A toy brand that sells online wants a companion robot for children aged five and up: a puppy on wheels with a lit face. It drives about the floor by remote control, answers a dozen spoken commands, records and plays back sound, shows expressions, dances, and reacts to a touch on its head. The child should take it out of the parcel ready to play, with nothing to assemble.

Parcels get dropped and squeezed, and a loose ear or a jammed wheel comes back as a return, so the toy must bear rough handling in the box and at home. Children will pull at whatever sticks out, lean on the back and push the toy along by hand.

The maker is a toy moulder that assembles by hand at benches. Its moulds may have at most two moving side cores each, and it has no plastic welding equipment.

| Need | Target or limit |
|---|---|
| Volume | 100,000 a year |
| Cost ex works | US$12 at most, to sell at about US$40 |
| Size, length × width × height | within 220 × 165 × 160 mm |
| Mass | 450 g at most |
| Speed on a level floor | at least 0.5 m/s |
| Turning | right round within a 1 m circle |
| Power in play | 2.4 W on average, at 3.7 V |
| Play on one charge | 0.75 h |
| Charging | from a USB-C cable, 3 h at most |
| Remote control | 2.4 GHz, 30 m |
| Voice commands | heard from 2 m |
| Pull on ears, wheels and face | 90 N |
| Push on face, head and back | 50, 70 and 150 N |
| Drop on a hard floor | 0.85 m |
| Standards | EN 71-1, EN 62115; battery reached only with a tool |

## Design

**What the loads ask for**

Three cases set the structure. A hand on the back presses with 150 N. It acts about 88 mm behind the front axle on a 135 mm wheelbase, so each rear wheel takes 150 × 88 / 135 / 2 = 49 N. A child pulls an ear or wheel with 90 N. In the parcel, something presses on the sides.

The drive has to turn the toy as well as roll it, and turning is harder.

**Where the wheels go**

With the wheels outside the body, a squeezed carton would press on them and push their shafts inward. I put them inside two arched arms instead. The arms are 146 mm across and the wheels' outer faces 104 mm, so the arms take the squeeze. A barrel joins the arms and carries neck and head. Arms, head and ears are fixed, because dancing on the wheels needs no more motors.

**Which wheels are driven**

| Option | Result |
|---|---|
| Two motors, rear wheels only | Per newton of weight, half of it on each axle, the rear tyres give at most 19.6 N mm of turning moment at friction 1. Dragging idle front wheels sideways at friction 0.3 takes 20.3 N mm. It may not turn. |
| Four motors | Turns, but adds two motors of 17 g each, two drivers and their cost. A 15.1 mm thick can does not fit a forearm 10 to 15 mm deep. |
| Two motors, each geared to both wheels of its side | Turns, because the front tyres are already spinning and give way sideways. It costs a few moulded gears. **Chosen.** |

The rear tyres are soft TPE for grip. The front ones are hard PP, so that they slide.

**From the motor to two wheels**

Each motor lies crosswise in the arm's shoulder, the only place deep enough for its 25 mm length. Its 8-tooth pinion drives one train to the rear and one to the front. Both reduce by 32/8 × 36/10 × 34/10 = 49. At 9,000 rpm the wheels turn at 184 rpm, which on 65 mm tyres is 0.63 m/s.

One 46-tooth idler spans the rear leg and three 35-tooth idlers span the forearm. Both idler counts are odd, so both wheels turn the same way.

| Per side | Torque at the wheels |
|---|---|
| Needed to slip both tyres, 400 g, mean friction 0.65 | 2.0 N × 0.65 × 32.5 mm = 42 mN m |
| Motor at rated load, 66% efficiency | 0.62 × 49 × 0.66 = 20 mN m |
| Motor stalled | 1.85 × 49 × 0.66 = 60 mN m |

The tyres slip before the motor stalls, so I leave out a clutch. Straight running, at 9,000 of the motor's 10,000 rpm, takes 0.1 × 1.85 = 0.19 mN m of the rated 0.62. Turning exceeds the rating, so the controller must cap each spin at what the motor's heat allows, still to be measured.

The gears are module 0.5 acetal. All but the motor's pinion and the output gears run on 2 mm steel pins held at both ends. A hard case is a child leaning on the toy and pushing it, with 20 N on the four wheels in all. A wheel that grips at friction 1 then slips at 5 N × 32.5 mm = 0.16 N m, and I estimate 50 MPa at the weakest tooth, still to be tested; acetal yields at about 65 MPa. A harder lean can load it more, so the train needs a slip clutch unless a pushed sample's motors give way first.

**Keeping a wheel on its shaft**

The hubs are dished, and a boss on the arm reaches into each dish. The nearer bush is thus centred 9.5 mm from the rear tyre's middle. Under 49 N the 2.9 mm shaft sees 49 × 9.5 / 2.39 = 195 MPa, under a third of the 640 MPa or so at which this boron steel yields once hardened to class 8.8. A bush starting at the arm's face would nearly double the lever, to 18 mm.

Each wheel's hub and inner disc are glued, as the maker cannot weld them. A 90 N pull on a front tyre puts about 0.25 MPa on some 360 mm² of that bond. From the hub on, the pull meets a stop at every step: an E-clip behind the hub, the shaft's head behind the output gear, then the bush and its shoulder in the arm. No press fit has to hold alone.

**Joining arms and head to the body**

Each arm ends in a hollow square spigot, trapped between the body halves. Two keys pull on the barrel's 2.8 mm end wall, and two screws hold the spigot to the chest. The motor's leads pass through it. The neck has a flange in a slot of the chest. It is a trough with walls of 3.6 mm. At 2.4 mm, a 90 N pull on an ear would put an estimated 38 MPa into it, close to the 45 MPa or so at which ABS yields. Sideways bending gains least from the thicker walls: its section modulus rises from 1,100 to 1,460 mm³, which leaves 38 × 1,100 / 1,460 = 29 MPa.

**Ears and face**

A hard ear on so slim a root could snap in a drop, so the ears are TPU of 55 Shore D. The stem has 24 mm² of net section: 90 N gives 3.8 MPa. A flange inside the crown holds it.

A small colour screen would suit the face but strains the cost. Nineteen LEDs behind one smoked pane show eyes and mouth. A black baffle gives each LED its own cell, and stands 0.1 mm behind the pane to back it against a push.

**Materials and processes**

At 100,000 a year moulds pay for themselves, and moulded screw bosses suit hand assembly.

| Pieces | Material | Process and what it asks |
|---|---|---|
| Shells, panels, door, motor cups, baffle, hubs, discs | ABS | Injection moulded; drafted walls, mostly 1.8 to 2.1 mm |
| Face lens, ear tips | PC | Injection moulded |
| Ears; rear tyres | TPU; TPE | Injection moulded, flexible enough to come off their cores |
| Front tyres | PP | Injection moulded; shallow bead |
| Gears | Acetal | Injection moulded; cored sides, except on the motor's pinion |
| Drive shafts | 23MnB4 steel | Cold headed, knurled, groove rolled, hardened |
| Microphone boot | Silicone | Compression moulded |
| Touch foil; cell pad | Copper; foam | Stamped; die cut |
| Boards | FR4 | Etched, reflowed |

**Power, sound and wires**

A 0.5 Ah, 3.7 V pouch cell holds 1.85 Wh. At full drive and full brightness, play would draw about 0.7 A, which is 2.6 W and 43 min. The controller therefore dims the LEDs and slows the straight runs to hold the average at 2.4 W, and the cell lasts 1.85 / 2.4 = 0.77 h, or 46 min. It lies in the back under a screwed door whose waisted screw stays in place. A 250 mA charger fills it in 2 h plus the taper. The main board lies on the chest with the USB-C socket on the rear seam; a 28 mm speaker faces out of the chest. The microphone sits in silicone below the face's window, away from the gears.

Bought parts are motors, cell, speaker, microphone, switch, ear LEDs, connectors, bushes, pins, clips and 34 screws, 33 of one size. A five-wire loom and the microphone's pair run through the neck. The aerial is a free wire.

**Building and repairing it**

1. Press the pins into each outer arm shell and set their gears on them. Fit bushes, motor and shafts to the inner shell. Screw the arm shut, then add the wheels.
2. Build the head round the face shell.
3. Lay speaker, board, arms and head in the chest, plug the leads and close the back.
4. Add the cell last.

For repairs, a 3.6 mm hole in each wheel comes round to the arm screw behind it.

**Check against the brief**

| Target | Verdict |
|---|---|
| Size | Met: 200 × 146 × 141 mm, within 220 × 165 × 160 mm |
| Mass | Met on estimate: 350 g was allowed for, the pieces add up to about 400 g of the 450 g; to be weighed |
| Speed | Met by calculation: 0.63 m/s at full drive; the slowed runs must still reach 0.5 m/s, to be measured |
| Turning in 1 m | To be tested; depends on the floor |
| 2.4 W, 0.75 h | The controller holds play to 2.4 W; 0.75 h isn't shown, as the 46 min count on the cell's full nominal charge. To be timed on a sample; if short, it takes a larger cell or a lower average, as far as the 0.5 m/s allows |
| Charging | About 2.5 h expected; to be tested |
| Radio, voice, recording, touch | To be tested; the handset isn't in the model yet |
| Ready from the parcel | Met for the robot: it leaves the bench whole, its cell plugged in |
| 90 N pulls | To be tested; the neck is the weak spot |
| 50, 70, 150 N pushes | Shafts hold by calculation; shells to be tested |
| Drop, standards | To be tested; the cell needs a screwdriver |
| Volume | Not shown: all made pieces suit series tools, none with over two side cores, but cavities and bench hours for 100,000 a year have to be worked out |
| Cost | Not costed against the US$12, which must be done before release; two motors, LED dots and moulded gears serve it |

Of the weak spots I accept only the third; the others stay open:

- A 90 N pull on an ear puts an estimated 29 MPa into the jaw's neck, and ABS yields at about 45 MPa, so it bears this briefly, not for good. A torn neck would leave sharp edges in a child's hands, so it must hold a 90 N pull on a sample's ear before release.
- The toy wanders while it spins, and turns more slowly where the front tyres grip. If it leaves the 1 m circle, they need a slicker plastic.
- There are no encoders, so dances are timed and drift.
- Only a lapped seam keeps dust from the gears. It needs a seal if a sample's wheels jam on dusty carpet.

design.py (build123d, millimetres) builds the pieces and their assembly, and ends with product, the parts list, where each made piece names the folder of its shop programs. Part 1 of 3:

FILE: design.py
"""Wheeled robot puppy: two arched arms, each with a motor geared to both its wheels, a barrel body and a head with an LED face."""

import functools
import math
from itertools import accumulate

from build123d import *

# The handset is a unit of its own at the far end of the radio link; only the robot is built here

# ---- Mouldings and screws
WALL, DRAFT, BOSS_DRAFT = 1.8, 0.6, 1
TONGUE_OUT, TONGUE_IN, TONGUE_H = 0.94, 1.78, 1.2  # lapped seams, measured in from the skin
REBATE_OUT, REBATE_IN, REBATE_H = 0.84, 2.15, 1.35
SCREW_D, SCREW_L, SCREW_HEAD, SCREW_HEAD_H = 2.3, 7, 4.4, 1.9  # pan-head tapping screws
PILOT, PILOT_DRAFT, CLEAR, BOSS, SEAT = 1.9, 0.7, 2.5, 4.4, 1.5
RECESS, TUBE, SCREW_ROOM = 4.9, 7.3, 0.55  # a screw's well, its tube, and the room past its tip
CAPTIVE_L, WAIST_D, WAIST_L, CAPTIVE_HOLE = 12, 1.7, 6, 2  # the door's screw: its thread stays behind the door's hole
SIDES = (1, -1)  # left, right
UP, DOWN = (0, 0, 1), (0, 0, -1)

# ---- Skeleton
WHEEL_R, WHEELBASE = 32.5, 135
SHOULDER = (82.5, 49)  # y and z of the barrel's axis
LEAN = 35  # the neck rises, and the face leans back, by this angle
FACE_OUT, FACE_UP = 75.3, 17  # the middle of the face from the barrel's axis, along and across the neck
HEAD_SEAM, HEAD_SPLIT = -6.5, -8  # the face shell's seam; the seam between top and jaw
FRONT_AXLE, REAR_AXLE = (0, WHEEL_R), (WHEELBASE, WHEEL_R)
BODY = Pos(0, *SHOULDER) * Rot(-LEAN, 0, 0)  # Y down the neck, Z out of the back
FACE = BODY * Pos(0, -FACE_OUT, FACE_UP) * Rot(90, 0, 0)  # Y up the face, Z out of it
SKULL = BODY * Pos(0, -FACE_OUT, FACE_UP + HEAD_SPLIT)  # Y back from the face, Z out of the crown
FACE_IN_SKULL = SKULL.inverse() * FACE
ARM = Plane.YZ.location  # X rearward, Y up, Z out to the left

# ---- Head: half outlines from chin to crown
HEAD_RIM = [(0, -41.4), (11, -41.2), (21.5, -38.7), (30, -31.5), (35.3, -21), (37.3, -8), (36.6, 3), (35.2, 13), (33.3, 21.5), (29.6, 27.4), (23.8, 30), (18.6, 31.1), (15.3, 32.9), (14.3, 37), (13.9, 40.6), (11.6, 42.8), (6, 43.2), (0, 43.2)]
HEAD_FLAT = [(0, -38), (10, -37.8), (19, -35.2), (26, -29.2), (30, -19.5), (31.3, -8), (30.8, 2.5), (30, 12), (29, 20), (26.3, 25.4), (21.6, 28.5), (17, 30.4), (13.6, 32.6), (12.2, 36), (11.4, 38.6), (9.4, 40.3), (5, 40.7), (0, 40.7)]
HEAD_BELLY = [(0, -40.4), (11, -40.3), (21.8, -38), (30.4, -31.1), (35.8, -20.6), (38, -8), (37.7, 3), (37, 13.5), (35.6, 22.8), (32, 29.7), (25.4, 32.6), (19.8, 33.4), (16, 34.6), (14.4, 37.6), (13.6, 40.6), (11.2, 42.4), (6, 43), (0, 43)]
HEAD_NAPE = [(0, -39.2), (11, -39), (21.3, -36.7), (29.6, -30.1), (35, -20.3), (37.3, -8), (37, 3), (36.3, 13.5), (34.7, 22.7), (31.3, 29.4), (25.6, 33.4), (20.5, 35.3), (17, 36.3), (14, 37), (11.4, 37.4), (9, 37.7), (5, 38), (0, 38)]
# depth behind the face, swell to the belly, fade to the nape, size
HEAD_ROWS = [(6.5, 0, 0, 1), (8.7, 0.35, 0, 1), (11, 0.65, 0.01, 1), (13.3, 0.87, 0.04, 1), (15.5, 1, 0.12, 0.998), (17.7, 1, 0.24, 0.993), (20, 1, 0.4, 0.985), (24.5, 1, 0.75, 0.95), (28.5, 1, 1, 0.89), (32, 1, 1, 0.8), (34.6, 1, 1, 0.68), (36.3, 1, 1, 0.54), (37.3, 1, 1, 0.39), (37.8, 1, 1, 0.22), (38, 1, 1, 0.05)]
HEAD_WALL, HEAD_LIP, HEAD_TONGUE = 2.1, 0.96, 1.06  # the head's wall and its lapped seams
NAPE_LEAN = 0.03  # draft at the back of the head
LENS = [(0, -30.6), (7, -30.6), (12, -30.2), (16.6, -28.7), (21.3, -25.3), (24.7, -20.8), (26.7, -15.4), (27.2, -8), (27, 0), (25.9, 9.4), (23.2, 19.4), (20, 23.9), (15.8, 27.4), (10.8, 29.7), (5.4, 30.6), (0, 30.7)]
LENS_T, LENS_FLANGE, LENS_BACK = 1.5, 1, -3
DOTS = [(s * x, y) for s in SIDES for x, y in [(8.6, 4), (8.6, 7.6), (10.3, 11.2), (12.8, 11.2), (15.3, 11.2), (17, 7.6), (17, 4), (4.4, -8.6), (2.2, -12.2)]] + [(0, -15.8)]
DOT_D = 2
MIC_AT, MIC_SLOT = (0, -35.8), (4.6, 1.8)
BOOT_D, BOOT_H, BOOT_FLOOR, MIC_D, MIC_H = 6, 3.2, 1, 4, 1.5
BAFFLE_T, BAFFLE_FRONT, BAFFLE_EAR, BAFFLE_EAR_T, BAFFLE_EAR_W = 1.4, -1.6, -6.3, 2.6, 5.6
BAFFLE_SCREWS = [(s * x, y) for s in SIDES for x, y in [(24.6, -28.2), (24.3, 24.6)]]
BOARD_T, BOARD_HOLE = 1.2, 2.7
FACE_BOARD, FACE_BOARD_R, FACE_BOARD_TOP = (-21, 21, -21, 18), 6, -3.3
STAKES, STAKE_D, STAKE_HEAD, STAKE_HEAD_H = [(17.2, -6), (-17.2, -6), (0, 14.2)], 2.5, 4, 1  # heat stakes that hold the face board
LUG_X, LUG_T, LUG_END, LUG_PIN, LUG_PIN_D = (29.5, 34.9), 2.6, 17, (32.2, 13.5), 2.6
HEAD_SCREWS, HEAD_MEET = [(25, 18), (-25, 18)], 22  # the jaw's tubes meet the top's bosses this far above the seam
CROWN_SCREW, CROWN_LUG, CROWN_LUG_T = (0, 17.2), 42, 1.7  # ties the face shell to the top between the ears; the lug's upper face above the seam
FOIL, FOIL_R, FOIL_T, FOIL_AT = (14, 6), 1, 0.3, (0, 11.4, 47.9)
NECK_HALF, NECK_LOW, NECK_WALL, NECK_FLANGE, NECK_LIP, NECK_WAY = 15, -15, 3.6, (43.6, 46), 2.6, (7, -7)  # the jaw's spigot
NECK_SLOT = (-31.8, -29.2)  # the slot in the chest that holds its flange

# ---- Ears: along, half height, half thickness, rise
EAR_ROOT = (14.9, 37.4)
EAR_ROWS = [(0, 3.4, 3.2, 0.2), (7, 5.6, 4.2, 0.5), (14, 7.6, 5, 0.3), (21, 8.9, 5.5, -0.1), (27.2, 9.6, 5.8, -0.5)]
EAR_TIP, EAR_WALL, EAR_COLLAR, EAR_COLLAR_L = 11.4, 1.3, (4.2, 3.7, 0.3), 1.8
TIP_SPIGOT, TIP_NECK, TIP_BARB = 3.4, 1.6, 0.55
EAR_STEM, EAR_GRIP, EAR_BORE = (3.1, 2.7), 3.4, (1.6, 1.3)  # half sizes; the bore passes the lead's plug
EAR_FLANGE, EAR_FLANGE_T = (4.7, 4.3, -0.8), 3.4  # half height, half thickness, rise
LED_SEAT, LED_FLANGE = 22, 3.8

# ---- Body: half outlines from neck to rump, for back (1) and chest (-1)
BODY_RIM = [(0, -68), (16, -67), (27, -60), (28, -47), (26, -34), (25, -23), (25, -11), (25, 1), (24.3, 13), (20.5, 22.4), (11.5, 25.8), (0, 26)]
BODY_TOP = {1: [(0, -58), (8, -57.5), (13, -54), (14.5, -45), (15.5, -34), (16, -23), (16.2, -11), (16.2, 0), (15.8, 8.5), (13, 13), (7, 14.3), (0, 14.5)],
            -1: [(0, -58), (4, -57.5), (6.5, -54), (7, -45), (7.5, -34), (9, -23), (11, -12), (12, -4), (11.5, 2), (9, 5.5), (5, 6.8), (0, 7)]}
BODY_HIGH, BODY_SLOPE, BODY_FULL = {1: 24, -1: 19}, {1: 0, -1: 0.14}, {1: 2.3, -1: 2}
BARREL_R, BARREL_END, BARREL_BLEND, BARREL_WALL = 17.5, 31.9, 6, 2.8
BODY_SCREWS = [(s * x, y) for s in SIDES for x, y in [(18.3, -17), (18.6, 14.6)]]
BULKHEAD = (-34.3, -32.1)
BAY, BAY_FLOOR, BAY_WALL, WELL, WELL_FLOOR = (-13.2, 13.2, -31.5, 13), 14.4, 2, (-10.1, 10.1, 4.3, 12.6), 8.8  # the cell's connector lies in the well, below the bay's floor
LEAD_WINDOW, WELL_STOP = (-10, -1.6, -1.8, 5), 5.9  # its socket comes through the window on a flying lead
DOOR_T, DOOR_LEDGE, DOOR_SCREW, DOOR_EAR, DOOR_TAB = 1.6, 1, (0, 17.4), 18, 3.5
DOOR_FINGER = (-5, 1, 10.6, 11.5)  # keeps the connector down in its well
CELL, CELL_AT = (25, 37, 6), -29  # pouch cell 602535
DOOR_THREAD, DOOR_BOSS = DOOR_EAR + SEAT - WAIST_L, DOOR_EAR + SEAT - CAPTIVE_L - SCREW_ROOM  # where the pilot begins and the boss ends
PAD, PAD_R, PAD_T = (20, 22), 2, 3  # foam, squeezed by a third, that presses the cell against the door
SPEAKER_AT, SPEAKER_SEAT, SPEAKER_OPEN = (0, -6), -12.4, 24
GRILLE, GRILLE_PITCH, GRILLE_W = [12, 18, 21, 22, 21, 18, 12], 3, 1.6
MAIN_TOP, MAIN_SCREWS, MAIN_POST = -1.65, [(17.6, -1.6), (-17.6, -1.6)], (0, 21)
MAIN_BOARD = [(-14.2, -27, 1), (-14.2, -12, 1), (-20.9, -12, 1), (-20.9, 9, 1), (-14.2, 9, 1), (-14.2, 23.1, 2), (14.2, 23.1, 2), (14.2, 9, 1), (20.9, 9, 1), (20.9, -12, 1), (14.2, -12, 1), (14.2, -27, 1)]
USB_NOTCH, SWITCH_NOTCH = (6.5, 3.55), (2.7, 1.8)  # half sizes; the first clears a USB-C plug's grip of 12.35 x 6.5
LAMP_AT, LAMP_NOTCH = (0.7, 21.2), (2.2, 0.7, 0.9)  # the charge lamp; its window's place and half sizes
# sockets: x, y, turn, side of the board
SOCKETS = {"left motor": (5.4, -8.5, 90, 1), "right motor": (-5.4, -8.5, -90, 1), "loom": (-3.2, -22.6, 0, 1), "microphone": (4.4, -22.6, 0, 1),
           "speaker": (-10.6, -17, 0, 1), "usb": (-6.6, 20.2, 180, 1), "switch": (7.2, 20.8, 180, 1)}
FACE_SOCKETS = {"loom": (-11.6, -12.6, 0, -1), "left ear": (7, 10, 180, -1), "right ear": (-7, 10, 180, -1), "foil": (13.6, 10, 180, -1)}
AERIAL_PAD, WIRE_HOLE, CELL_PADS, CELL_HOLE = (11, -17.4), 0.6, [(1.4, 13), (-2.8, 13)], 0.85
SWITCH_PINS, SWITCH_PEGS, SWITCH_TRAVEL = (-2, 0, 2), (-4.1, 4.1), 2

# ---- Arms: outline corners with their radii, clockwise from the nose
ARM_IN, ARM_SEAM, SHOULDER_END = 55, 59.7, 32
ARM_OUTLINE = [(-19.2, 33.3, 4), (-2.3, 44.5, 45), (50, 59.9, 200), (96, 71.2, 50), (132.5, 55, 55), (151, 33, 6), (141.5, 21.3, 4), (126, 18.2, 2.6), (105, 32.3, 42), (7.6, 19.6, 6), (3.2, 19.7, 0.8), (1.4, 21.2, 0.6), (-4.2, 21.3, 3)]
ARM_BLANK, NOSE_STEP = [*ARM_OUTLINE[:-3], (-2.2, 19.7, 3)], (-7, 3.4, 15, 24)  # the outline without the step under the nose, and where that is cut
# along; height and place of the crease; slope of the facet below it; height and place of the upper edge
ROOF = [(-24, 64, 8, 0.5, 63, 34), (-8, 64.8, 14.5, 0.5, 63.6, 41), (8, 65.6, 21.5, 0.45, 64, 48), (29, 67.6, 30.4, 0.43, 64.2, 54.5), (50, 70.3, 38.6, 0.47, 64.3, 60), (70, 72.4, 42.6, 0.54, 64.4, 65),
        (88, 73, 42.6, 0.58, 64.4, 68.5), (106, 72.2, 39.4, 0.6, 64.2, 66), (123, 69.4, 33.5, 0.42, 63.4, 59), (139, 65.7, 26.5, 0.3, 62.8, 47), (155, 61.6, 19, 0.3, 61, 34)]
ARM_EDGE = [(0, 2.4), (0.5, 1.3), (1.4, 0.45), (2.8, -0.2), (5.5, -0.7)]  # rounding of the inner face: height, inset
SHOULDER_FLARE = (56, 68, 50, 35, 27)  # height, middle and half axes of the cone where it meets the arm
RELIEF, PANEL_SINK, PANEL_T = 0.6, 0.6, 1
PLATEAU = [(2.6, 23.4, 0.8), (13.5, 30.3, 2), (15.3, 42, 1), (31.5, 47.7, 1), (38.8, 43.3, 2), (48, 40.4, 0.6), (7, 22.7, 0.8)]
LOUVRES = [((60.5, 37), (73, 31.2)), ((66.5, 38.8), (84.5, 31.6)), ((74.5, 40), (93, 31.6)), ((86, 40.6), (101, 30.8)), ((97.5, 39.4), (111.5, 28.6)), ((110.5, 36.2), (122, 24.2))]
PANEL = [(65.2, 63.2, 0.6), (96, 70.8, 49.6), (124.5, 58.1, 0.6), (111.5, 53.6, 0.8), (92, 60.6, 45), (71, 58.2, 0.8)]
PANEL_SEAT = [(63.8, 64.4, 0.6), (96, 72.4, 50), (127.1, 59, 0.6), *PANEL[3:]]  # runs out over the arm's upper edge
ACCESS_R, ACCESS_D, NOSE_TURN, HEEL_TURN = 11.7, 3.6, -36, 104  # for repairs a hole in each wheel lets a driver reach the screw behind it
SHOULDER_SCREWS, ARM_SCREW_SEAT, SHOULDER_WALL = [(59.5, 57.4), (66, 34), (108, 59)], 57, 2.8
FOREARM_SCREW = (44.4, 32.8)
FOREARM_RIB = ((13, 25.2, 63.4), (62.8, 31.4, 64))  # its ends and their heights
SPIGOT_HALF, SPIGOT_R, KEY_HALF, KEY_OUT, KEY_T = 10.2, 3, 5, 2.3, 2.8
SPIGOT_END, LEAD_WAY = BARREL_END - BARREL_WALL - KEY_T, (-4.4, 4.4, -7.8, 7.8)
SPIGOT_GRIP, CRUSH_AT, CRUSH_W, CRUSH_L = 0.03, 13.3, 1.2, 10  # the notch is this much tight, and crush ribs on the barrel's end draw the keys against its wall
ROOT_SCREW, ROOT_LUG, ROOT_LUG_T = (23.7, 8.6), 3.1, 2  # two lugs on each spigot are screwed down to the chest
ROOT_SCREWS = [(s * ROOT_SCREW[0], t * ROOT_SCREW[1]) for s in SIDES for t in SIDES]
AXLE_BOSS_D, AXLE_BOSS_END = 10.2, 46.75

# ---- Drive
MODULE, SHIFT, BACKLASH, GEAR_GAP = 0.5, 0.4, 0.05, 0.1
PINION_Z, FIRST_Z, SECOND_Z, CLUSTER_Z, IDLER_Z, FOREARM_Z, OUTPUT_Z = 8, 32, 36, 10, 46, 35, 34
FORWARD_TURN, FOREARM_RISE = 198.5, 13  # the front train passes between the shoulder's screws, and rises from the front axle
RATIO = FIRST_Z / PINION_Z * SECOND_Z / CLUSTER_Z * OUTPUT_Z / CLUSTER_Z
MOTOR_D, MOTOR_FLATS, MOTOR_L, MOTOR_CAP, MOTOR_BOSS, MOTOR_SHAFT, MOTOR_FACE, MOTOR_TAB = 20.1, 15.1, 25, 5, 6.1, 2, 58, 6.6  # 130 motor
MOTOR_TURN, CUP_T, CUP_DEEP, CUP_EAR = 90, 1.5, 8, 13.9
THRUST, GEAR_W, CLUSTER_W, PINION_W, IDLER_W, OUTPUT_FACE, OUTPUT_W = 57, 2.4, 3.5, 4, 3, 3, 3.8
LOW_GEARS = THRUST + 0.2
SHAFT_HEAD = LOW_GEARS + OUTPUT_W
FIRST_LOW, PINION_LOW = MOTOR_FACE + CUP_T + 0.4, 63
PIN_D, PIN_L, IDLER_PIN_L, PIN_GRIP, PIN_PRESS, PIN_SLIP, PIN_RUN = 2, 12, 10, 2.9, 1.97, 2.1, 2.12  # each pin is also shut in between the floors of its two holes
PIN_ROOM, IDLER_PIN_ROOM, PIN_FLOOR = 0.7, 0.5, 1  # room past a pin's free end, for the lengths that ISO 2338 allows; the floor under it
AXLE_HEAD, AXLE_HEAD_H, SHAFT_GEAR, SHAFT_RUN, SHAFT_HUB, SHAFT_TIP = 5.5, 1.2, 3.2, 2.9, 2.8, 1
GEAR_PRESS, HUB_PRESS = 0.06, 0.04  # under the knurls
CLIP_GROOVE, CLIP_D, CLIP_T, CLIP_MOUTH = 2.3, 6, 0.6, 1.94  # E-clip DIN 6799
CLIP_ROOM = 0.4  # between hub and clip: the hub, pressed home against its bush, leaves the groove free

# ---- Wheels; depths count in from the outer face
WHEEL_OUT, FRONT_W, REAR_W, HUB_R, DISC_T = 52, 20, 25.5, 26.5, 1.5
FRONT_DISC_R, TYRE_PLAY = 26.85, 0.25  # the hard tyre strips off its core, so its bead is shallow
DISH_R, WELL_R, SPOKES = 22.5, 14, 5
HUB_NOSE, HUB_TAIL, RIM_IN, RIM_OUT = 5.5, 13.6, 23.1, 24.6
TYRE_KEY, TYRE_KEY_H = (25.2, 26.3, -2.5, 2.5), 1
HUB_SPIGOT, DISC_KEY, DISC_KEY_DEEP = 6.5, 1.4, 2.4  # a key, by its half width, clocks the disc to the hub

# ---- Bushes of the drive shafts
SINTERED_BUSH_BORE = 3  # shaft diameter
SINTERED_BUSH_OD = 6  # outside diameter
SINTERED_BUSH_L = 4  # length
SINTERED_BUSH_CH = 0.2  # chamfers
BUSHES = (AXLE_BOSS_END, THRUST - SINTERED_BUSH_L)

# ---- Loudspeaker
SPEAKER_D = 28  # outside diameter
SPEAKER_H = 5  # depth over all
SPEAKER_RIM = 2  # width of the gasket on the rim
SPEAKER_RIM_H = 0.6  # gasket thickness
SPEAKER_TRAY = 2.6  # basket depth, rim to floor
SPEAKER_FLOOR = 22  # diameter of the basket's floor
SPEAKER_CUP = 13.5  # magnet cup diameter
SPEAKER_VENT = 2.2  # vents in the floor


# ================================================================ shapes that recur
def polar(at, length, angle):
    return at[0] + length * math.cos(math.radians(angle)), at[1] + length * math.sin(math.radians(angle))


def bearing(a, b):
    return math.degrees(math.atan2(b[1] - a[1], b[0] - a[0]))


def post(at, d, root, tip, draft=BOSS_DRAFT):
    """A boss or core pin along Z that is d across at its tip."""
    high, plane = abs(tip - root), Plane((*at, root), z_dir=(0, 0, tip - root))
    return Solid.make_cone(d / 2 + high * math.tan(math.radians(draft)), d / 2, high, plane) if draft else Solid.make_cylinder(d / 2, high, plane)


def pilot(at, mouth, floor):
    """A tapping screw's cored hole with its lead-in."""
    way, tip = math.copysign(1, floor - mouth), PILOT - 2 * abs(floor - mouth) * math.tan(math.radians(PILOT_DRAFT))
    return [post(at, tip, mouth, floor, PILOT_DRAFT), post(at, PILOT - 0.2, mouth - way * 0.1, mouth + way * 0.4, 45)]


def recess(at, mouth, seat):
    """The well for a screw's head, and the hole through its floor."""
    return [post(at, RECESS, mouth, seat), post(at, CLEAR, seat, seat + math.copysign(SEAT + 0.01, seat - mouth), 0)]


def outline(corners, z, inset=0.0):
    """A clockwise polygon with rounded corners (x, y, radius), moved in by inset."""
    points, arcs = [Vector(x, y, z) for x, y, _ in corners], []
    for k, (p, corner) in enumerate(zip(points, corners)):
        a, b = (p - points[k - 1]).normalized(), (points[(k + 1) % len(points)] - p).normalized()
        side, half = math.copysign(1, b.cross(a).Z), math.radians(a.get_angle(b)) / 2
        r = max(corner[2] - side * inset, 0.3)
        centre = p + (b - a).normalized() * (r + side * inset) / math.cos(half)
        arcs.append([centre + way * r for way in (Vector(-a.Y, a.X) * side, (a - b).normalized(), Vector(-b.Y, b.X) * side)])
    return Wire([e for one, two in zip(arcs, arcs[1:] + arcs[:1]) for e in (Edge.make_three_point_arc(*one), Edge.make_line(one[2], two[0]))])


def slab(corners, z0, z1, inset=0.0, draft=1.0):
    """An outline raised from z0 to z1, narrowing by its draft."""
    if not draft:
        return Solid.extrude(Face(outline(corners, z0, inset)), (0, 0, z1 - z0))
    return Solid.make_loft([outline(corners, z0, inset), outline(corners, z1, inset + abs(z1 - z0) * math.tan(math.radians(draft)))], ruled=True)


def rib(x0, x1, y0, y1, root, tip, r=0.0, draft=DRAFT):
    """A rib, pad or pocket along Z that has these sizes at its tip."""
    (x0, x1), (y0, y1) = sorted((x0, x1)), sorted((y0, y1))
    if r:
        return slab([(x0, y0, r), (x0, y1, r), (x1, y1, r), (x1, y0, r)], tip, root, draft=-draft)
    if not draft:
        return Solid.make_box(x1 - x0, y1 - y0, abs(tip - root), Plane((x0, y0, min(root, tip))))
    grown = abs(tip - root) * math.tan(math.radians(draft))
    return Solid.make_loft([Wire.make_polygon([(x0 - g, y0 - g, z), (x1 + g, y0 - g, z), (x1 + g, y1 + g, z), (x0 - g, y1 + g, z)]) for z, g in ((root, grown), (tip, 0))], ruled=True)


def grown(sizes, by):
    x0, x1, y0, y1 = sizes
    return x0 - by, x1 + by, y0 - by, y1 + by


def band(outer, inner, high):
    """The tongue or the rebate of a lapped seam."""
    return Solid.extrude(Face(outer, [inner]), (0, 0, high))


def profile(points):
    """A sketch of (radius, z), to be revolved about Z."""
    return Face(Wire.make_polygon([(r, 0, z) for r, z in points]))


def turned(points):
    return Solid.revolve(profile(points), 360, Axis.Z)


def blend(a, b, share):
    return [(p[0] + (q[0] - p[0]) * share, p[1] + (q[1] - p[1]) * share) for p, q in zip(a, b)]


def spots(half, inset=0.0, like=None):
    """The points of a symmetric outline, moved in by inset, and their distances along it."""
    points, like = ([Vector(*p) for p in h + [(-x, y) for x, y in h[-2:0:-1]]] for h in (half, like or half))
    steps = [0, *accumulate((b - a).length for a, b in zip(like, like[1:] + like[:1]))]
    curve = Edge.make_spline(points, periodic=True, parameters=steps).geom_adaptor()
    ways = [curve.DN(s, 1) for s in steps]
    return [p + Vector(-t.Y(), t.X()).normalized() * inset for p, t in zip(points, ways)], steps


def ring(half, z, inset=0.0, like=None, slope=0.0):
    points, steps = spots(half, inset, like)
    return Wire([Edge.make_spline([p + Vector(0, 0, z + slope * p.Y) for p in points], periodic=True, parameters=steps)])


def plate(half, z0, z1, inset=0.0, taper=0.0):
    """A symmetric outline raised from z0 to z1, where it is smaller by the taper."""
    if taper:
        return Solid.make_loft([ring(half, z0, inset), ring(half, z1, inset + taper)], ruled=True)
    return Solid.extrude(Face(ring(half, z0, inset)), (0, 0, z1 - z0))


def dome(rim, top, z0, z1, inset=0.0, full=2.0, slope=0.0):
    """A cushion that rounds over from its rim to a flat top."""
    turns = [math.radians(10 * k) for k in range(9)]
    rises, pulls = ([f(t) ** (2 / full) for t in turns] for f in (math.sin, math.cos))
    shares = [(r / rises[-1], (1 - p) / (1 - pulls[-1])) for r, p in zip(rises, pulls)]
    return Solid.make_loft([ring(blend(rim, top, 0.08 * r + 0.92 * p), z0 + (z1 - z0) * r, inset, rim, slope * r) for r, p in shares])


def oval(x, a, b, y=0.0, inset=0.0):
    return Wire([Edge.make_ellipse(a - inset, b - inset, Plane((x, y, 0), x_dir=(0, 1, 0), z_dir=(1, 0, 0)))])


# ================================================================ head
def face_skin(inset=0.0):
    return dome(HEAD_RIM, HEAD_FLAT, HEAD_SEAM, -min(inset, WALL), inset, 2.15)


def arches(side, inset):
    """Sections of the top (1) or the jaw (-1), from the seam of the face to the back of the head."""
    split = [y for _, y in HEAD_RIM].index(HEAD_SPLIT)
    for deep, swell, fade, size in HEAD_ROWS:
        points, steps = spots(blend(blend(HEAD_RIM, HEAD_BELLY, swell), HEAD_NAPE, fade), inset, HEAD_RIM)
        deep -= inset * (deep + HEAD_SEAM) / (HEAD_ROWS[-1][0] + HEAD_SEAM)
        picks = range(split, len(points) - split + 1) if side > 0 else range(-split, split + 1)
        lean = NAPE_LEAN * (deep + HEAD_SEAM) / (HEAD_ROWS[-1][0] + HEAD_SEAM)
        highs = [(points[k].Y - HEAD_SPLIT) * size * (k not in (picks[0], picks[-1])) for k in picks]
        arch = [Vector(points[k].X * size, deep - lean * abs(z), z) for k, z in zip(picks, highs)]
        ways = [Vector(-0.03 * side, -lean * way, way * side) * size for way in (1, -1)]
        yield Edge.make_spline(arch, ways, parameters=[steps[k] if k >= 0 else -steps[-k] for k in picks], scale=False)


@functools.cache
def skull(side, inset=0.0, skirt=0.0):
    """One half of the head behind the face; the skirt carries it on past the seam."""
    wires = []
    for arch in arches(side, inset):
        a, b, up = arch.position_at(0), arch.position_at(1), arch.tangent_at(0)
        feet = [Vector(p.X + math.copysign(0.03 * skirt, p.X), p.Y - up.Y / abs(up.Z) * skirt, -side * skirt) for p in (b, a)] if skirt else []
        path = [b, *feet, a]
        wires.append(Wire([arch, *(Edge.make_line(p, q) for p, q in zip(path, path[1:]))]))
    return Solid.make_loft(wires)


def skull_plan(inset):
    """The head's outline on the seam between top and jaw, open toward the face."""
    ends = [arch.position_at(1) for arch in arches(-1, inset)]
    return ends + [Vector(-p.X, p.Y) for p in ends[::-1]]


def skull_lap(outer, inner, high):
    """The rebate along the seam between top and jaw."""
    lines = [Edge.make_spline(skull_plan(inset)) for inset in (outer, inner)]
    strip = Face(Wire([*lines, *(Edge.make_line(lines[0].position_at(t), lines[1].position_at(t)) for t in (0, 1))]))
    return Solid.extrude(strip, (0, 0, high))


def ear_pads(y0, y1, root, tip):
    """Seats for the ears' flanges inside the crown."""
    x = EAR_ROOT[0]
    return [rib(s * (x - EAR_GRIP + 0.15), s * (x + 3), y0, y1, root, tip) for s in SIDES]


def ear_stem(start, end, play=0.0):
    """An ear's stem along X; its flats keep the ear from turning."""
    high, thick = (half + play for half in EAR_STEM)
    return Plane.YZ.location * rib(-high, high, -thick, thick, start, end, r=1.2, draft=0)


def ear_notches():
    """Room for the ears' stems and flanges, half in the face shell and half in the top."""
    x, y = EAR_ROOT
    start = x - EAR_GRIP - EAR_FLANGE_T - 0.1
    flanges = [Solid.extrude(Face(oval(s * start, *EAR_FLANGE, inset=-0.02)), (s * (EAR_FLANGE_T + 0.15), 0, 0)) for s in SIDES]
    return [Pos(0, y, HEAD_SEAM) * room for room in flanges + [ear_stem(s * start, s * (start + 9), 0.02) for s in SIDES]]


def tongue_gaps(inset=0.0):
    """Where the face shell's tongue stops for the ears, and the top keeps its full wall."""
    half = EAR_STEM[0] + 0.8 - inset
    return [rib(s * (8 + inset), s * (20 - inset), EAR_ROOT[1] - half - 2, EAR_ROOT[1] + half, HEAD_SEAM - 2, HEAD_SEAM, draft=0) for s in SIDES]


def crown_hole():
    return FACE_IN_SKULL.inverse() * post(CROWN_SCREW, CLEAR, CROWN_LUG - CROWN_LUG_T - 1, CROWN_LUG + 0.5, 0)


def make_face_shell():
    with BuildPart() as shell:
        add(face_skin())
        with BuildPart(mode=Mode.SUBTRACT):
            add(face_skin(HEAD_WALL))  # the room inside, less pads and bosses
            add(ear_pads(EAR_ROOT[1] - 6, EAR_ROOT[1] + 7, 1, HEAD_SEAM - 1), mode=Mode.SUBTRACT)
            add([post(at, BOSS, 0, BAFFLE_EAR) for at in BAFFLE_SCREWS], mode=Mode.SUBTRACT)
            add(post(MIC_AT, BOOT_D + 1.7, 0, -WALL - BOOT_H), mode=Mode.SUBTRACT)
            add([rib(s * LUG_X[0], s * 40, HEAD_SPLIT, HEAD_SPLIT + LUG_T, 0, HEAD_SEAM - 1) for s in SIDES], mode=Mode.SUBTRACT)
        add(band(ring(HEAD_RIM, HEAD_SEAM, HEAD_TONGUE), ring(HEAD_RIM, HEAD_SEAM, HEAD_WALL - 0.04), -TONGUE_H))  # tongue
        add([rib(s * (LUG_X[0] + 0.12), s * LUG_X[1], HEAD_SPLIT + 0.12, HEAD_SPLIT + LUG_T - 0.12, HEAD_SEAM, -LUG_END) for s in SIDES])  # lugs that the jaw's pins lock
        add([FACE_IN_SKULL.inverse() * post((s * LUG_PIN[0], LUG_PIN[1]), LUG_PIN_D + 0.2, -1, LUG_T + 1, 0) for s in SIDES], mode=Mode.SUBTRACT)
        add(rib(-4, 4, HEAD_SPLIT + CROWN_LUG - CROWN_LUG_T + 0.04, HEAD_SPLIT + CROWN_LUG - 0.06, -1, -CROWN_SCREW[1] - 3.6))  # lug for the crown's screw
        add(crown_hole(), mode=Mode.SUBTRACT)
        add(plate(LENS, -WALL - 0.1, 1), mode=Mode.SUBTRACT)  # window
        add(post(MIC_AT, BOOT_D - 0.1, HEAD_SEAM, -WALL), mode=Mode.SUBTRACT)  # the microphone's pocket and slot
        with BuildSketch():
            with Locations(MIC_AT):
                SlotOverall(*MIC_SLOT)
        extrude(amount=WALL + 0.5, both=True, mode=Mode.SUBTRACT)
        add([hole for at in BAFFLE_SCREWS for hole in pilot(at, BAFFLE_EAR, BAFFLE_EAR - BAFFLE_EAR_T + SCREW_L + SCREW_ROOM)], mode=Mode.SUBTRACT)
        add(ear_notches(), mode=Mode.SUBTRACT)
        add(tongue_gaps(), mode=Mode.SUBTRACT)
    return shell.part


def face_rebate():
    """The step in top and jaw that takes the face shell's tongue."""
    return FACE_IN_SKULL * plate(HEAD_RIM, HEAD_SEAM + 1, HEAD_SEAM - REBATE_H, HEAD_LIP).cut(*tongue_gaps(0.1))


def make_head_top():
    ear = EAR_ROOT[1] - HEAD_SPLIT
    with BuildPart() as shell:
        add(skull(1))
        with BuildPart(mode=Mode.SUBTRACT):
            add(skull(1, HEAD_WALL))
            add([post(at, BOSS, 50, HEAD_MEET) for at in HEAD_SCREWS] + [post(CROWN_SCREW, BOSS + 0.4, 55, CROWN_LUG)], mode=Mode.SUBTRACT)
            add(ear_pads(5, 12, 55, ear - 6), mode=Mode.SUBTRACT)
            add(rib(-FOIL[0] / 2 - 0.5, FOIL[0] / 2 + 0.5, 5, FOIL_AT[1] + FOIL[1] / 2 + 0.5, 55, FOIL_AT[2]), mode=Mode.SUBTRACT)  # flat for the touch foil
        add(face_rebate(), mode=Mode.SUBTRACT)
        add(skull_lap(HEAD_LIP, HEAD_WALL + 0.4, REBATE_H), mode=Mode.SUBTRACT)
        add([FACE_IN_SKULL * notch for notch in ear_notches()], mode=Mode.SUBTRACT)
        add([hole for at in HEAD_SCREWS for hole in pilot(at, HEAD_MEET, 36)], mode=Mode.SUBTRACT)
        add(pilot(CROWN_SCREW, CROWN_LUG, CROWN_LUG - CROWN_LUG_T + SCREW_L + SCREW_ROOM), mode=Mode.SUBTRACT)
    return shell.part


def neck_channel():
    """The cable way through the back of the jaw, and the hollow of its spigot."""
    inside, floor, end = NECK_HALF - 0.25 - NECK_WALL, NECK_LOW + NECK_WALL, NECK_FLANGE[1] + 2
    half, low = NECK_WAY
    notch = Plane.XZ.location * slab([(-half, low, 3), (-half - 0.2, 3, 0.3), (half + 0.2, 3, 0.3), (half, low, 3)], -32, -end, draft=0)
    return notch + rib(-inside, inside, HEAD_ROWS[-1][0] + 0.3, end, 3, floor)


def make_head_jaw():
    with BuildPart() as shell:
        add([skull(-1), skull(-1, HEAD_TONGUE + 0.03, TONGUE_H)])  # skin and tongue
        add(rib(-NECK_HALF + 0.25, NECK_HALF - 0.25, 28, NECK_FLANGE[0] + 0.5, 0, NECK_LOW))  # spigot
        add(rib(-NECK_HALF - NECK_LIP, NECK_HALF + NECK_LIP, *NECK_FLANGE, 0, NECK_LOW - NECK_LIP))
        with BuildPart(mode=Mode.SUBTRACT):
            add(skull(-1, HEAD_WALL, 2))
            add([rib(s * (LUG_PIN[0] - 1.5), s * 40, LUG_PIN[1] - 1.4, LUG_PIN[1] + 1.4, -30, 0) for s in SIDES], mode=Mode.SUBTRACT)
            add([Pos(x, y) * web for x, y in HEAD_SCREWS for web in (rib(0, math.copysign(16, x), -0.6, 0.6, -34, -0.4), rib(-0.6, 0.6, 0, 24, -34, -0.4))], mode=Mode.SUBTRACT)  # webs that brace the screw tubes
        add([post(at, TUBE, -34, HEAD_MEET) & skull(-1, HEAD_WALL - 0.6, HEAD_MEET + 3) for at in HEAD_SCREWS])  # screw tubes
        add([post((s * LUG_PIN[0], LUG_PIN[1]), LUG_PIN_D, 0, LUG_T + 0.8, 0) for s in SIDES])  # pins that lock the face shell
        add([post((s * LUG_PIN[0], LUG_PIN[1]), LUG_PIN_D - 1, LUG_T + 0.8, LUG_T + 1.3, 45) for s in SIDES])
        add(face_rebate(), mode=Mode.SUBTRACT)
        add(neck_channel(), mode=Mode.SUBTRACT)
        add([hole for at in HEAD_SCREWS for hole in recess(at, -36, HEAD_MEET - SEAT)], mode=Mode.SUBTRACT)
    return shell.part


def make_face_lens():
    """Smoked and unbroken: a dot shows only while its LED is lit."""
    with BuildPart() as lens:
        add(plate(LENS, -WALL, 0, 0.1))
        add(plate(LENS, LENS_BACK, -WALL, -LENS_FLANGE))  # flange
        add(plate(LENS, LENS_BACK, -LENS_T, 1.6), mode=Mode.SUBTRACT)
    return lens.part


def baffle_body():
    """A black mask close behind the lens, in which each LED has a cell of its own."""
    back, rim, under = LENS_BACK - BAFFLE_T, BAFFLE_EAR - BAFFLE_EAR_T, BAFFLE_FRONT - BAFFLE_T
    with BuildPart() as baffle:
        add(plate(LENS, rim, LENS_BACK, 0.1 - LENS_FLANGE, 0.1))
        add(plate(LENS, LENS_BACK, BAFFLE_FRONT, 1.8, 0.05))
        for x, y in BAFFLE_SCREWS:
            with BuildSketch(Plane.XY.offset(rim)):
                with Locations(Pos(x, y) * Rot(0, 0, bearing((x, y), (0, 0))) * Pos(2, 0)):
                    SlotCenterToCenter(4, BAFFLE_EAR_W)
            extrude(amount=BAFFLE_EAR_T)
        add([plate(LENS, rim, back, 1.1, 0.1), plate(LENS, back, under, 3, 0.05)], mode=Mode.SUBTRACT)
        add([post(at, STAKE_HEAD, under, FACE_BOARD_TOP, 0) for at in STAKES] + [post(at, STAKE_D, under, FACE_BOARD_TOP - BOARD_T, 0) for at in STAKES])
        add([post(at, CLEAR, rim, BAFFLE_EAR, 0) for at in BAFFLE_SCREWS], mode=Mode.SUBTRACT)
        add([post(at, DOT_D, under, BAFFLE_FRONT, 0) for at in DOTS], mode=Mode.SUBTRACT)
    return baffle.part


def make_baffle():
    back = FACE_BOARD_TOP - BOARD_T
    with BuildPart() as baffle:
        add(baffle_body())
        add([post(at, STAKE_HEAD, back, back - STAKE_HEAD_H, 0) for at in STAKES])  # the stakes' heads, formed hot over the board
    return baffle.part


def make_face_board():
    x0, x1, y0, y1 = FACE_BOARD
    with BuildPart() as board:
        with BuildSketch():
            with Locations(((x0 + x1) / 2, (y0 + y1) / 2)):
                RectangleRounded(x1 - x0, y1 - y0, FACE_BOARD_R)
        extrude(amount=BOARD_T)
        with Locations(*STAKES):
            Hole(BOARD_HOLE / 2)
    return board.part


def make_microphone_boot():
    with BuildPart() as boot:
        Cylinder(BOOT_D / 2, BOOT_H, align=(Align.CENTER, Align.CENTER, Align.MAX))
        with Locations((0, 0, -BOOT_FLOOR)):
            Cylinder(MIC_D / 2 - 0.1, BOOT_H, align=(Align.CENTER, Align.CENTER, Align.MAX), mode=Mode.SUBTRACT)
        Hole(0.75)
    return boot.part


def make_touch_foil():
    with BuildPart() as foil:
        with BuildSketch():
            RectangleRounded(*FOIL, FOIL_R)
        extrude(amount=FOIL_T)
    return foil.part


def ear_skin(inset=0.0):
    rows = EAR_ROWS if not inset else [(EAR_WALL, *EAR_ROWS[0][1:]), *EAR_ROWS[1:]]
    return Solid.make_loft([oval(*row, inset) for row in rows])


def tip_spigot(play=0.0):
    """The ear tip's spigot: a neck, and a barb with its lead-in."""
    _, a, b, _ = EAR_ROWS[-1]
    barb = EAR_WALL + 0.1 - play
    neck = barb + TIP_BARB
    return [Solid.extrude(Face(oval(0, a, b, 0, neck)), (-TIP_NECK + play, 0, 0)),
            Solid.make_loft([oval(play - TIP_NECK, a, b, 0, barb), oval(-TIP_SPIGOT, a, b, 0, neck + 0.15)], ruled=True)]


def make_ear():
    """TPU of 55 Shore D: a knock bends it aside where a hard ear with so slim a root would snap, and its flange is too stiff to roll out of its seat."""
    end, a, b, rise = EAR_ROWS[-1]
    high, thick = EAR_BORE
    along, seat = Plane.YZ.location, end - TIP_SPIGOT
    with BuildPart() as ear:
        add(ear_skin())
        add(Solid.extrude(Face(oval(0, *EAR_COLLAR)), (EAR_COLLAR_L, 0, 0)))
        add(ear_stem(0, -EAR_GRIP))  # stem and flange
        add(Solid.extrude(Face(oval(-EAR_GRIP, *EAR_FLANGE)), (-EAR_FLANGE_T, 0, 0)))
        with BuildPart(mode=Mode.SUBTRACT):
            add(ear_skin(EAR_WALL))
            add([along * rib(-u, u, -v, v, 0, seat - 0.2) for u, v in ((12, 0.55), (0.55, 8))], mode=Mode.SUBTRACT)  # ribs that hold the LED
            add(along * rib(-12, 12, -8, 8, end + 1, end - TIP_NECK + 0.04, draft=0), mode=Mode.SUBTRACT)  # the lip behind which the tip's barb catches
        add([Pos(end, rise) * part for part in tip_spigot(0.04)], mode=Mode.SUBTRACT)
        add(along * rib(-high, high, -thick, thick, end, -EAR_GRIP - EAR_FLANGE_T - 0.1, r=0.3, draft=0.3), mode=Mode.SUBTRACT)
        add(along * post((0, 0), LED_FLANGE - 0.2, end, LED_SEAT, 0), mode=Mode.SUBTRACT)
    return ear.part


def tip_skin(inset=0.0):
    _, a, b, _ = EAR_ROWS[-1]
    turns = [math.radians(12 * k) for k in range(8)]
    return Solid.make_loft([oval((EAR_TIP - inset) * math.sin(t), (a - inset) * (math.cos(t) - 0.01 * t), (b - inset) * (math.cos(t) - 0.01 * t)) for t in turns])


def make_ear_tip():
    _, a, b, _ = EAR_ROWS[-1]
    bore = EAR_WALL + TIP_BARB + 1.15
    with BuildPart() as tip:
        add(tip_skin())
        add(tip_spigot())
        add(Pos(-TIP_SPIGOT, 0, 0) * Solid.make_loft([oval((EAR_TIP + TIP_SPIGOT - 1.8) * math.sin(t), (a - bore) * (math.cos(t) - 0.02 * t), (b - bore) * (math.cos(t) - 0.02 * t)) for t in (math.radians(11.5 * k) for k in range(8))]), mode=Mode.SUBTRACT)
    return tip.part


# ================================================================ body
@functools.cache
def trunk(side, inset=0.0):
    """The back (1) or the chest (-1) as a solid: the neck, blended into the barrel."""
    r, end = BARREL_R - inset, BARREL_END - inset
    with BuildPart() as half:
        add(dome(BODY_RIM, BODY_TOP[side], 0, side * (BODY_HIGH[side] - inset), inset, BODY_FULL[side], side * BODY_SLOPE[side]))
        add(Solid.make_cylinder(r, 2 * end + 2, Plane((-end - 1, 0, 0), x_dir=(0, side, 0), z_dir=(1, 0, 0)), 180))
        fillet([e for e in half.edges() if e.geom_type == GeomType.BSPLINE and e.bounding_box().size.Z > 5 and 12 < abs(e.center().X) < end - 1], BARREL_BLEND + inset)
        add(rib(-end + 0.3, end - 0.3, -80, 40, -side, side * 28), mode=Mode.INTERSECT)
    return half.part


def barrel_ends(side):
    """The ends of the barrel are thickened and have a collar, as the arms' keys pull on them."""
    wall = BARREL_END - BARREL_WALL + 0.02
    ends = lambda start: [rib(s * start, s * (BARREL_END + 1), -30, 30, side * 28, REBATE_H if side > 0 else 1) for s in SIDES]
    keys = Solid.make_cylinder(BARREL_R - 3.3, 2 * BARREL_END, Plane((-BARREL_END, 0, -side * 0.3), z_dir=(1, 0, 0)))
    return ends(wall) + [collar - keys for collar in ends(wall - 3)]


def crush_ribs(side):
    """Two ribs on each end of the barrel, which press on the arm's shoulder."""
    return [rib(s * (BARREL_END - 1), s * (SHOULDER_END + 0.02), t * CRUSH_AT - CRUSH_W / 2, t * CRUSH_AT + CRUSH_W / 2, 0, side * CRUSH_L, draft=0) for s in SIDES for t in SIDES]


def bulkhead(side):
    """The wall behind which the jaw's flange is caught, and the ribs that brace it beside the spigot; in the chest a second wall makes a close slot."""
    front, root = BULKHEAD[0], side * 28
    braces = [rib(s * (NECK_HALF + 0.5), s * (NECK_HALF + 1.7), front - 9, front + 1, root, -side) for s in SIDES]
    if side > 0:
        return [rib(-35, 35, *BULKHEAD, root, -side), *braces]
    return [rib(-35, 35, front, NECK_SLOT[0], root, -side), *braces, *[rib(s * NECK_HALF, s * 35, NECK_SLOT[1], NECK_SLOT[1] + 1.3, root, -side) for s in SIDES]]


def trunk_lap(outer, inner, high):
    return band(*(trunk(-1, inset).faces().filter_by(Plane.XY).sort_by(Axis.Z)[-1].outer_wire() for inset in (outer, inner)), high)


def notches(side):
    """Openings along the seam: the arms' spigots, the neck's spigot, the USB-C socket, the charge lamp and the switch."""
    half, out = SPIGOT_HALF - SPIGOT_GRIP, []
    for s in SIDES:
        corners = [(-half - 0.12, -2, 0.3), (-half, half, SPIGOT_R), (half, half, SPIGOT_R), (half + 0.12, -2, 0.3)]
        out.append(Plane((0, 0, 0), x_dir=(0, side, 0), z_dir=(1, 0, 0)).location * slab(corners, s * (BARREL_END - BARREL_WALL - 0.6), s * (BARREL_END + 1), draft=0))
    reach = FACE_UP + HEAD_SPLIT if side > 0 else FACE_UP + HEAD_SPLIT + NECK_LOW
    out.append(rib(-NECK_HALF - 0.06 * side, NECK_HALF + 0.06 * side, BULKHEAD[0] - 3, BULKHEAD[1] + 1, -2 * side, reach + 0.1 * side))
    for x, wide, high, less in [(SOCKETS["usb"][0], *USB_NOTCH, 0), (*LAMP_NOTCH, 0), (SOCKETS["switch"][0], *SWITCH_NOTCH, 1.1)]:
        out.append(rib(x - wide, x + wide, 22, 29, -2 * side, side * (high - less * (side < 0)), draft=2))
    return out


def head_room(side):
    """The head with a hair's gap round it, against which the neck ends."""
    return BODY.inverse() * SKULL * skull(side, -0.2, 12 * (side > 0))


def bay_pockets():
    """What is open to the back: the door's seat, the cell's bay, the connector's well and the seat of the door's ear."""
    top, (x, y) = BODY_HIGH[1], DOOR_SCREW
    return [rib(*grown(BAY, DOOR_LEDGE), top + 1, top - DOOR_T, r=2.5), rib(*BAY, top, BAY_FLOOR, r=1.5),
            rib(*WELL, top, WELL_FLOOR, r=1), rib(x - 3.3, x + 3.3, BAY[3] - 1, y + 3.2, top + 1, DOOR_EAR, r=1)]


def tab_slot():
    """The pocket under the back's skin into which the door's tab hooks."""
    return rib(-DOOR_TAB - 0.4, DOOR_TAB + 0.4, BAY[2] - DOOR_LEDGE - 1.9, BAY[2] + 0.5, 5, BODY_HIGH[1] - DOOR_T + 0.05, draft=1)


@functools.cache
def back_shell():
    top, (x, y) = BODY_HIGH[1], DOOR_SCREW
    with BuildPart() as shell:
        add([trunk(1), *crush_ribs(1)])
        with BuildPart(mode=Mode.SUBTRACT):
            add(trunk(1, WALL))
            add(bulkhead(1) + barrel_ends(1), mode=Mode.SUBTRACT)
            add(rib(-DOOR_TAB - 2.4, DOOR_TAB + 2.4, BULKHEAD[0] - 1.9, BULKHEAD[1], top, BAY_FLOOR - 3), mode=Mode.SUBTRACT)  # carries the bulkhead round the tab's slot
            add(rib(*grown(BAY, BAY_WALL), top, BAY_FLOOR - SEAT, r=3), mode=Mode.SUBTRACT)  # walls of the bay and the well
            add(rib(*grown(WELL, SEAT), top, WELL_FLOOR - SEAT, r=2.5), mode=Mode.SUBTRACT)
            add([rib(x - 4.7, x + 4.7, BAY[3], 26, top, DOOR_EAR - SEAT), post(DOOR_SCREW, BOSS + 0.4, top, DOOR_BOSS), rib(x - 1.5, x + 1.5, WELL[3], y, top, WELL_FLOOR - 1)], mode=Mode.SUBTRACT)
            add([post(at, BOSS, top, -0.5) for at in BODY_SCREWS], mode=Mode.SUBTRACT)
            add([rib(math.copysign(BAY[1], u), u, v - 1.5, v + 1.5, top, BAY_FLOOR - SEAT) for u, v in BODY_SCREWS if v < 0], mode=Mode.SUBTRACT)  # join the front bosses to the bay
        add(trunk_lap(REBATE_OUT, REBATE_IN, REBATE_H), mode=Mode.SUBTRACT)
        add(bay_pockets(), mode=Mode.SUBTRACT)
        add([rib(s * 10.5, s * 11.6, *ends, BAY_FLOOR - 0.5, top - DOOR_T - 1) for s in SIDES for ends in ((BAY[2] - 0.5, CELL_AT - 0.5), (CELL_AT + CELL[1] + 0.5, BAY[3] + 0.5))])  # stops at the cell's ends
        add(tab_slot(), mode=Mode.SUBTRACT)
        add([rib(s * WELL_STOP, s * (WELL_STOP + 1), WELL[2] + 2, WELL[3] - 2, WELL_FLOOR - 0.5, WELL_FLOOR + 1.5) for s in SIDES])  # stops at the connector's ends
        add(rib(*LEAD_WINDOW, BAY_FLOOR + 0.01, WELL_FLOOR - 2), mode=Mode.SUBTRACT)
        add(notches(1), mode=Mode.SUBTRACT)
        add([hole for at in BODY_SCREWS for hole in pilot(at, 0, 17 if at[1] < 0 else 14)], mode=Mode.SUBTRACT)
        add([post(DOOR_SCREW, CLEAR + 0.1, DOOR_EAR, DOOR_THREAD), *pilot(DOOR_SCREW, DOOR_THREAD, DOOR_BOSS)], mode=Mode.SUBTRACT)  # the undone thread has room under the door
    return shell.part

@functools.cache
def chest_shell():
    low, under = -BODY_HIGH[-1] - 3, MAIN_TOP - BOARD_T
    with BuildPart() as shell:
        add([trunk(-1), *crush_ribs(-1)])
        with BuildPart(mode=Mode.SUBTRACT):
            add(trunk(-1, WALL))
            add(bulkhead(-1) + barrel_ends(-1), mode=Mode.SUBTRACT)
            add([post(at, TUBE, low, 1) for at in BODY_SCREWS], mode=Mode.SUBTRACT)
            add([post(at, BOSS, low, under) for at in MAIN_SCREWS] + [post(MAIN_POST, 2.4, low, under)], mode=Mode.SUBTRACT)
            add([post(at, BOSS, low, 1) for at in ROOT_SCREWS], mode=Mode.SUBTRACT)
            r, seat = SPEAKER_D / 2 + 0.15, SPEAKER_SEAT
            add(Pos(*SPEAKER_AT) * turned([(SPEAKER_OPEN / 2, low), (r + 1.3, low), (r + 1.1, seat + 1.8), (r, seat + 1.8), (r, seat), (SPEAKER_OPEN / 2 + 0.2, seat)]), mode=Mode.SUBTRACT)  # the speaker's seat
        add(trunk_lap(TONGUE_OUT, TONGUE_IN - 0.02, TONGUE_H))
        add(notches(-1), mode=Mode.SUBTRACT)
        add([hole for at in BODY_SCREWS for hole in recess(at, low, -SEAT)], mode=Mode.SUBTRACT)
        add([hole for at in MAIN_SCREWS for hole in pilot(at, under, -14)] + [hole for at in ROOT_SCREWS for hole in pilot(at, 0, -12.5)], mode=Mode.SUBTRACT)
        with BuildSketch(Plane.XY.offset(low)):  # grille
            for k, long in enumerate(GRILLE):
                with Locations((SPEAKER_AT[0] + (k - len(GRILLE) // 2) * GRILLE_PITCH, SPEAKER_AT[1])):
                    SlotOverall(long, GRILLE_W, rotation=90)
        extrude(amount=SPEAKER_SEAT - low, mode=Mode.SUBTRACT)
    return shell.part


def make_back_shell():
    with BuildPart() as shell:
        add(back_shell())
        add(head_room(1), mode=Mode.SUBTRACT)
    return shell.part


def make_chest_shell():
    with BuildPart() as shell:
        add(chest_shell())
        add(head_room(-1), mode=Mode.SUBTRACT)
    return shell.part


def make_battery_door():
    top, under, (x, y) = BODY_HIGH[1], BODY_HIGH[1] - DOOR_T, DOOR_SCREW
    edge = grown(BAY, DOOR_LEDGE - 0.15)
    with BuildPart() as door:
        add(rib(*edge, under, top, r=2.4, draft=0))
        add(rib(-DOOR_TAB, DOOR_TAB, edge[2] - 1.6, edge[2] + 1.3, under - 0.1, under - 1.3, draft=0))  # tab that hooks under the back
        add(rib(-DOOR_TAB, DOOR_TAB, edge[2], edge[2] + 1.3, under, under - 0.1, draft=0))
        add(rib(x - 3, x + 3, edge[3] - 1.5, edge[3], under, DOOR_EAR + SEAT, draft=0))
        add(rib(x - 3, x + 3, edge[3] - 1.5, y + 2.9, DOOR_EAR, DOOR_EAR + SEAT, draft=0))
        add(rib(*DOOR_FINGER, under, WELL_FLOOR + PH[1] + 0.15))
        with Locations(DOOR_SCREW):
            Hole(CAPTIVE_HOLE / 2, 30)  # the screw cuts its way through once, and then hangs by its waist
        with BuildSketch(Plane.XY.offset(top)):  # finger grip
            with Locations((0, edge[3] - 7)), GridLocations(0, 2.4, 1, 3):
                SlotOverall(12, 1.1)
        extrude(amount=-0.4, mode=Mode.SUBTRACT)
    return door.part


def make_main_board():
    x, y = SOCKETS["switch"][:2]
    with BuildPart() as board:
        extrude(Face(outline(MAIN_BOARD, 0)), BOARD_T, UP)
        with Locations(*MAIN_SCREWS):
            Hole(BOARD_HOLE / 2)
        with Locations(AERIAL_PAD):
            Hole(WIRE_HOLE / 2)
        with Locations(*CELL_PADS):
            Hole(CELL_HOLE / 2)
        for places, d in ((SWITCH_PINS, 0.9), (SWITCH_PEGS, 1.5)):
            with Locations(*[(x + dx, y) for dx in places]):
                Hole(d / 2)
    return board.part


def make_cell_pad():
    with BuildPart() as pad:
        with BuildSketch():
            RectangleRounded(*PAD, PAD_R)
        extrude(amount=PAD_T)
    return pad.part


# ================================================================ gear train
def centres(a, b, shift=0.0):
    return MODULE * ((a + b) / 2 + shift) + GEAR_GAP


def spanning(a, near, b, far):
    """Where a gear stands that meshes with those at a and at b."""
    span = math.dist(a, b)
    return polar(a, near, bearing(a, b) + math.degrees(math.acos((span**2 + near**2 - far**2) / (2 * span * near))))


REAR_FIRST, FRONT_FIRST = (polar(SHOULDER, centres(PINION_Z, FIRST_Z), MOTOR_TURN - 90 * s) for s in SIDES)
REAR_SECOND = polar(REAR_FIRST, centres(CLUSTER_Z, SECOND_Z), bearing(REAR_FIRST, REAR_AXLE))
FRONT_SECOND = polar(FRONT_FIRST, centres(CLUSTER_Z, SECOND_Z), FORWARD_TURN)
IDLER_AT = spanning(REAR_SECOND, centres(CLUSTER_Z, IDLER_Z), REAR_AXLE, centres(IDLER_Z, OUTPUT_Z, -SHIFT))
FOREARM_PITCH = centres(FOREARM_Z, FOREARM_Z, -2 * SHIFT)
FOREARM_AT = [polar(FRONT_AXLE, centres(FOREARM_Z, OUTPUT_Z, -SHIFT) + k * FOREARM_PITCH, FOREARM_RISE) for k in (1, 0)]
FOREARM_AT.insert(0, spanning(FOREARM_AT[0], FOREARM_PITCH, FRONT_SECOND, centres(CLUSTER_Z, FOREARM_Z)))
AXLES, FIRSTS, SECONDS, IDLERS = [REAR_AXLE, FRONT_AXLE], [REAR_FIRST, FRONT_FIRST], [REAR_SECOND, FRONT_SECOND], [IDLER_AT, *FOREARM_AT]
CUP_SCREWS = [polar(SHOULDER, s * CUP_EAR, MOTOR_TURN) for s in SIDES]
# each pin: where it stands, its inner end, the outer face of its gear, its length
CUP_PIN, LOW_PIN, IDLER_PIN = MOTOR_FACE - 0.5, THRUST - 2.2, THRUST - 1.9
GEAR_PINS = [(at, CUP_PIN, FIRST_LOW + CLUSTER_W + GEAR_W, PIN_L) for at in FIRSTS] + [(at, LOW_PIN, LOW_GEARS + CLUSTER_W + GEAR_W, PIN_L) for at in SECONDS]
IDLER_PINS = [(at, IDLER_PIN, LOW_GEARS + IDLER_W, IDLER_PIN_L) for at in IDLERS]
# each train from the motor to a wheel: a gear's place, the teeth by which it is driven, the teeth by which it drives
TRAINS = [[(SHOULDER, None, PINION_Z), (first, FIRST_Z, CLUSTER_Z), (second, SECOND_Z, CLUSTER_Z), *[(at, teeth, teeth) for at in idlers], (axle, OUTPUT_Z, None)]
          for first, second, idlers, teeth, axle in zip(FIRSTS, SECONDS, ([IDLER_AT], FOREARM_AT), (IDLER_Z, FOREARM_Z), AXLES)]


def meshing():
    """How the gear at each place is turned so that its teeth lie in the gaps of the one before."""
    turns = {SHOULDER: 0}
    for train in TRAINS:
        for (before, _, driving), (at, teeth, _) in zip(train, train[1:]):
            line = bearing(before, at)
            turns[at] = (line + 180 + 180 / teeth - (turns[before] - line) * driving / teeth) % (360 / teeth)
    return turns


GEAR_TURN = meshing()


def toothed(teeth, shift, z0=0):
    """The sketch of an involute spur gear of 20 degrees with a tooth on X; small pinions have short tips, and their wheels long ones."""
    pressure, pitch = math.radians(20), MODULE * teeth / 2
    base, root, tip = pitch * math.cos(pressure), pitch - MODULE * (1.25 - shift), pitch + MODULE * (shift + (0.85 if teeth < 12 else 1.15 if shift < 0 else 1))
    thick = (MODULE * (math.pi / 2 + 2 * shift * math.tan(pressure)) - BACKLASH) / (2 * pitch)
    involute = lambda angle: math.tan(angle) - angle
    half = lambda r: math.degrees(thick + involute(pressure) - involute(math.acos(min(base / r, 1))))
    start, edges = max(base, root), []
    for k in range(teeth):
        at = lambda r, way, n=k: Vector(*polar((0, 0), r, 360 * n / teeth + way * half(r)), z0)
        for way in (-1, 1):
            edges.append(Edge.make_three_point_arc(*(at(r, way) for r in (start, (start + tip) / 2, tip))))
            edges += [Edge.make_line(at(root, way), at(start, way))] if start > root else []
        edges += [Edge.make_line(at(tip, -1), at(tip, 1)), Edge.make_line(at(root, 1), at(root, -1, k + 1))]
    return Face(Wire(edges))


def bore(d, z0, z1):
    """A straight hole with a lead-in at both ends."""
    r, lead = d / 2, 0.2
    return turned([(0, z0), (r + lead, z0), (r, z0 + lead), (r, z1 - lead), (r + lead, z1), (0, z1)])


def dish(teeth, z, way):
    """The ring that is cored out of a wheel's side between hub and rim."""
    rim = MODULE * teeth / 2 - 2.1
    return turned([(3.2, z), (rim, z), (rim - 0.2, z - way * 0.6), (3.4, z - way * 0.6)])


def make_pinion():
    with BuildPart() as gear:
        extrude(toothed(PINION_Z, SHIFT), PINION_W, UP)
        add(bore(MOTOR_SHAFT - 0.06, 0, PINION_W), mode=Mode.SUBTRACT)  # pressed on the shaft's knurl
    return gear.part


def cluster(teeth):
    high = CLUSTER_W + GEAR_W
    with BuildPart() as gear:
        extrude(toothed(CLUSTER_Z, SHIFT), CLUSTER_W, UP)
        extrude(toothed(teeth, -SHIFT, CLUSTER_W), GEAR_W, UP)
        add([dish(teeth, high, 1), dish(teeth, CLUSTER_W, -1), bore(PIN_RUN, 0, high)], mode=Mode.SUBTRACT)
    return gear.part


def make_first_gear():
    return cluster(FIRST_Z)


def make_second_gear():
    return cluster(SECOND_Z)


def idler(teeth):
    with BuildPart() as gear:
        extrude(toothed(teeth, -SHIFT), IDLER_W, UP)
        add([dish(teeth, IDLER_W, 1), dish(teeth, 0, -1), bore(PIN_RUN, 0, IDLER_W)], mode=Mode.SUBTRACT)
    return gear.part


def make_idler():
    return idler(IDLER_Z)


def make_forearm_idler():
    return idler(FOREARM_Z)
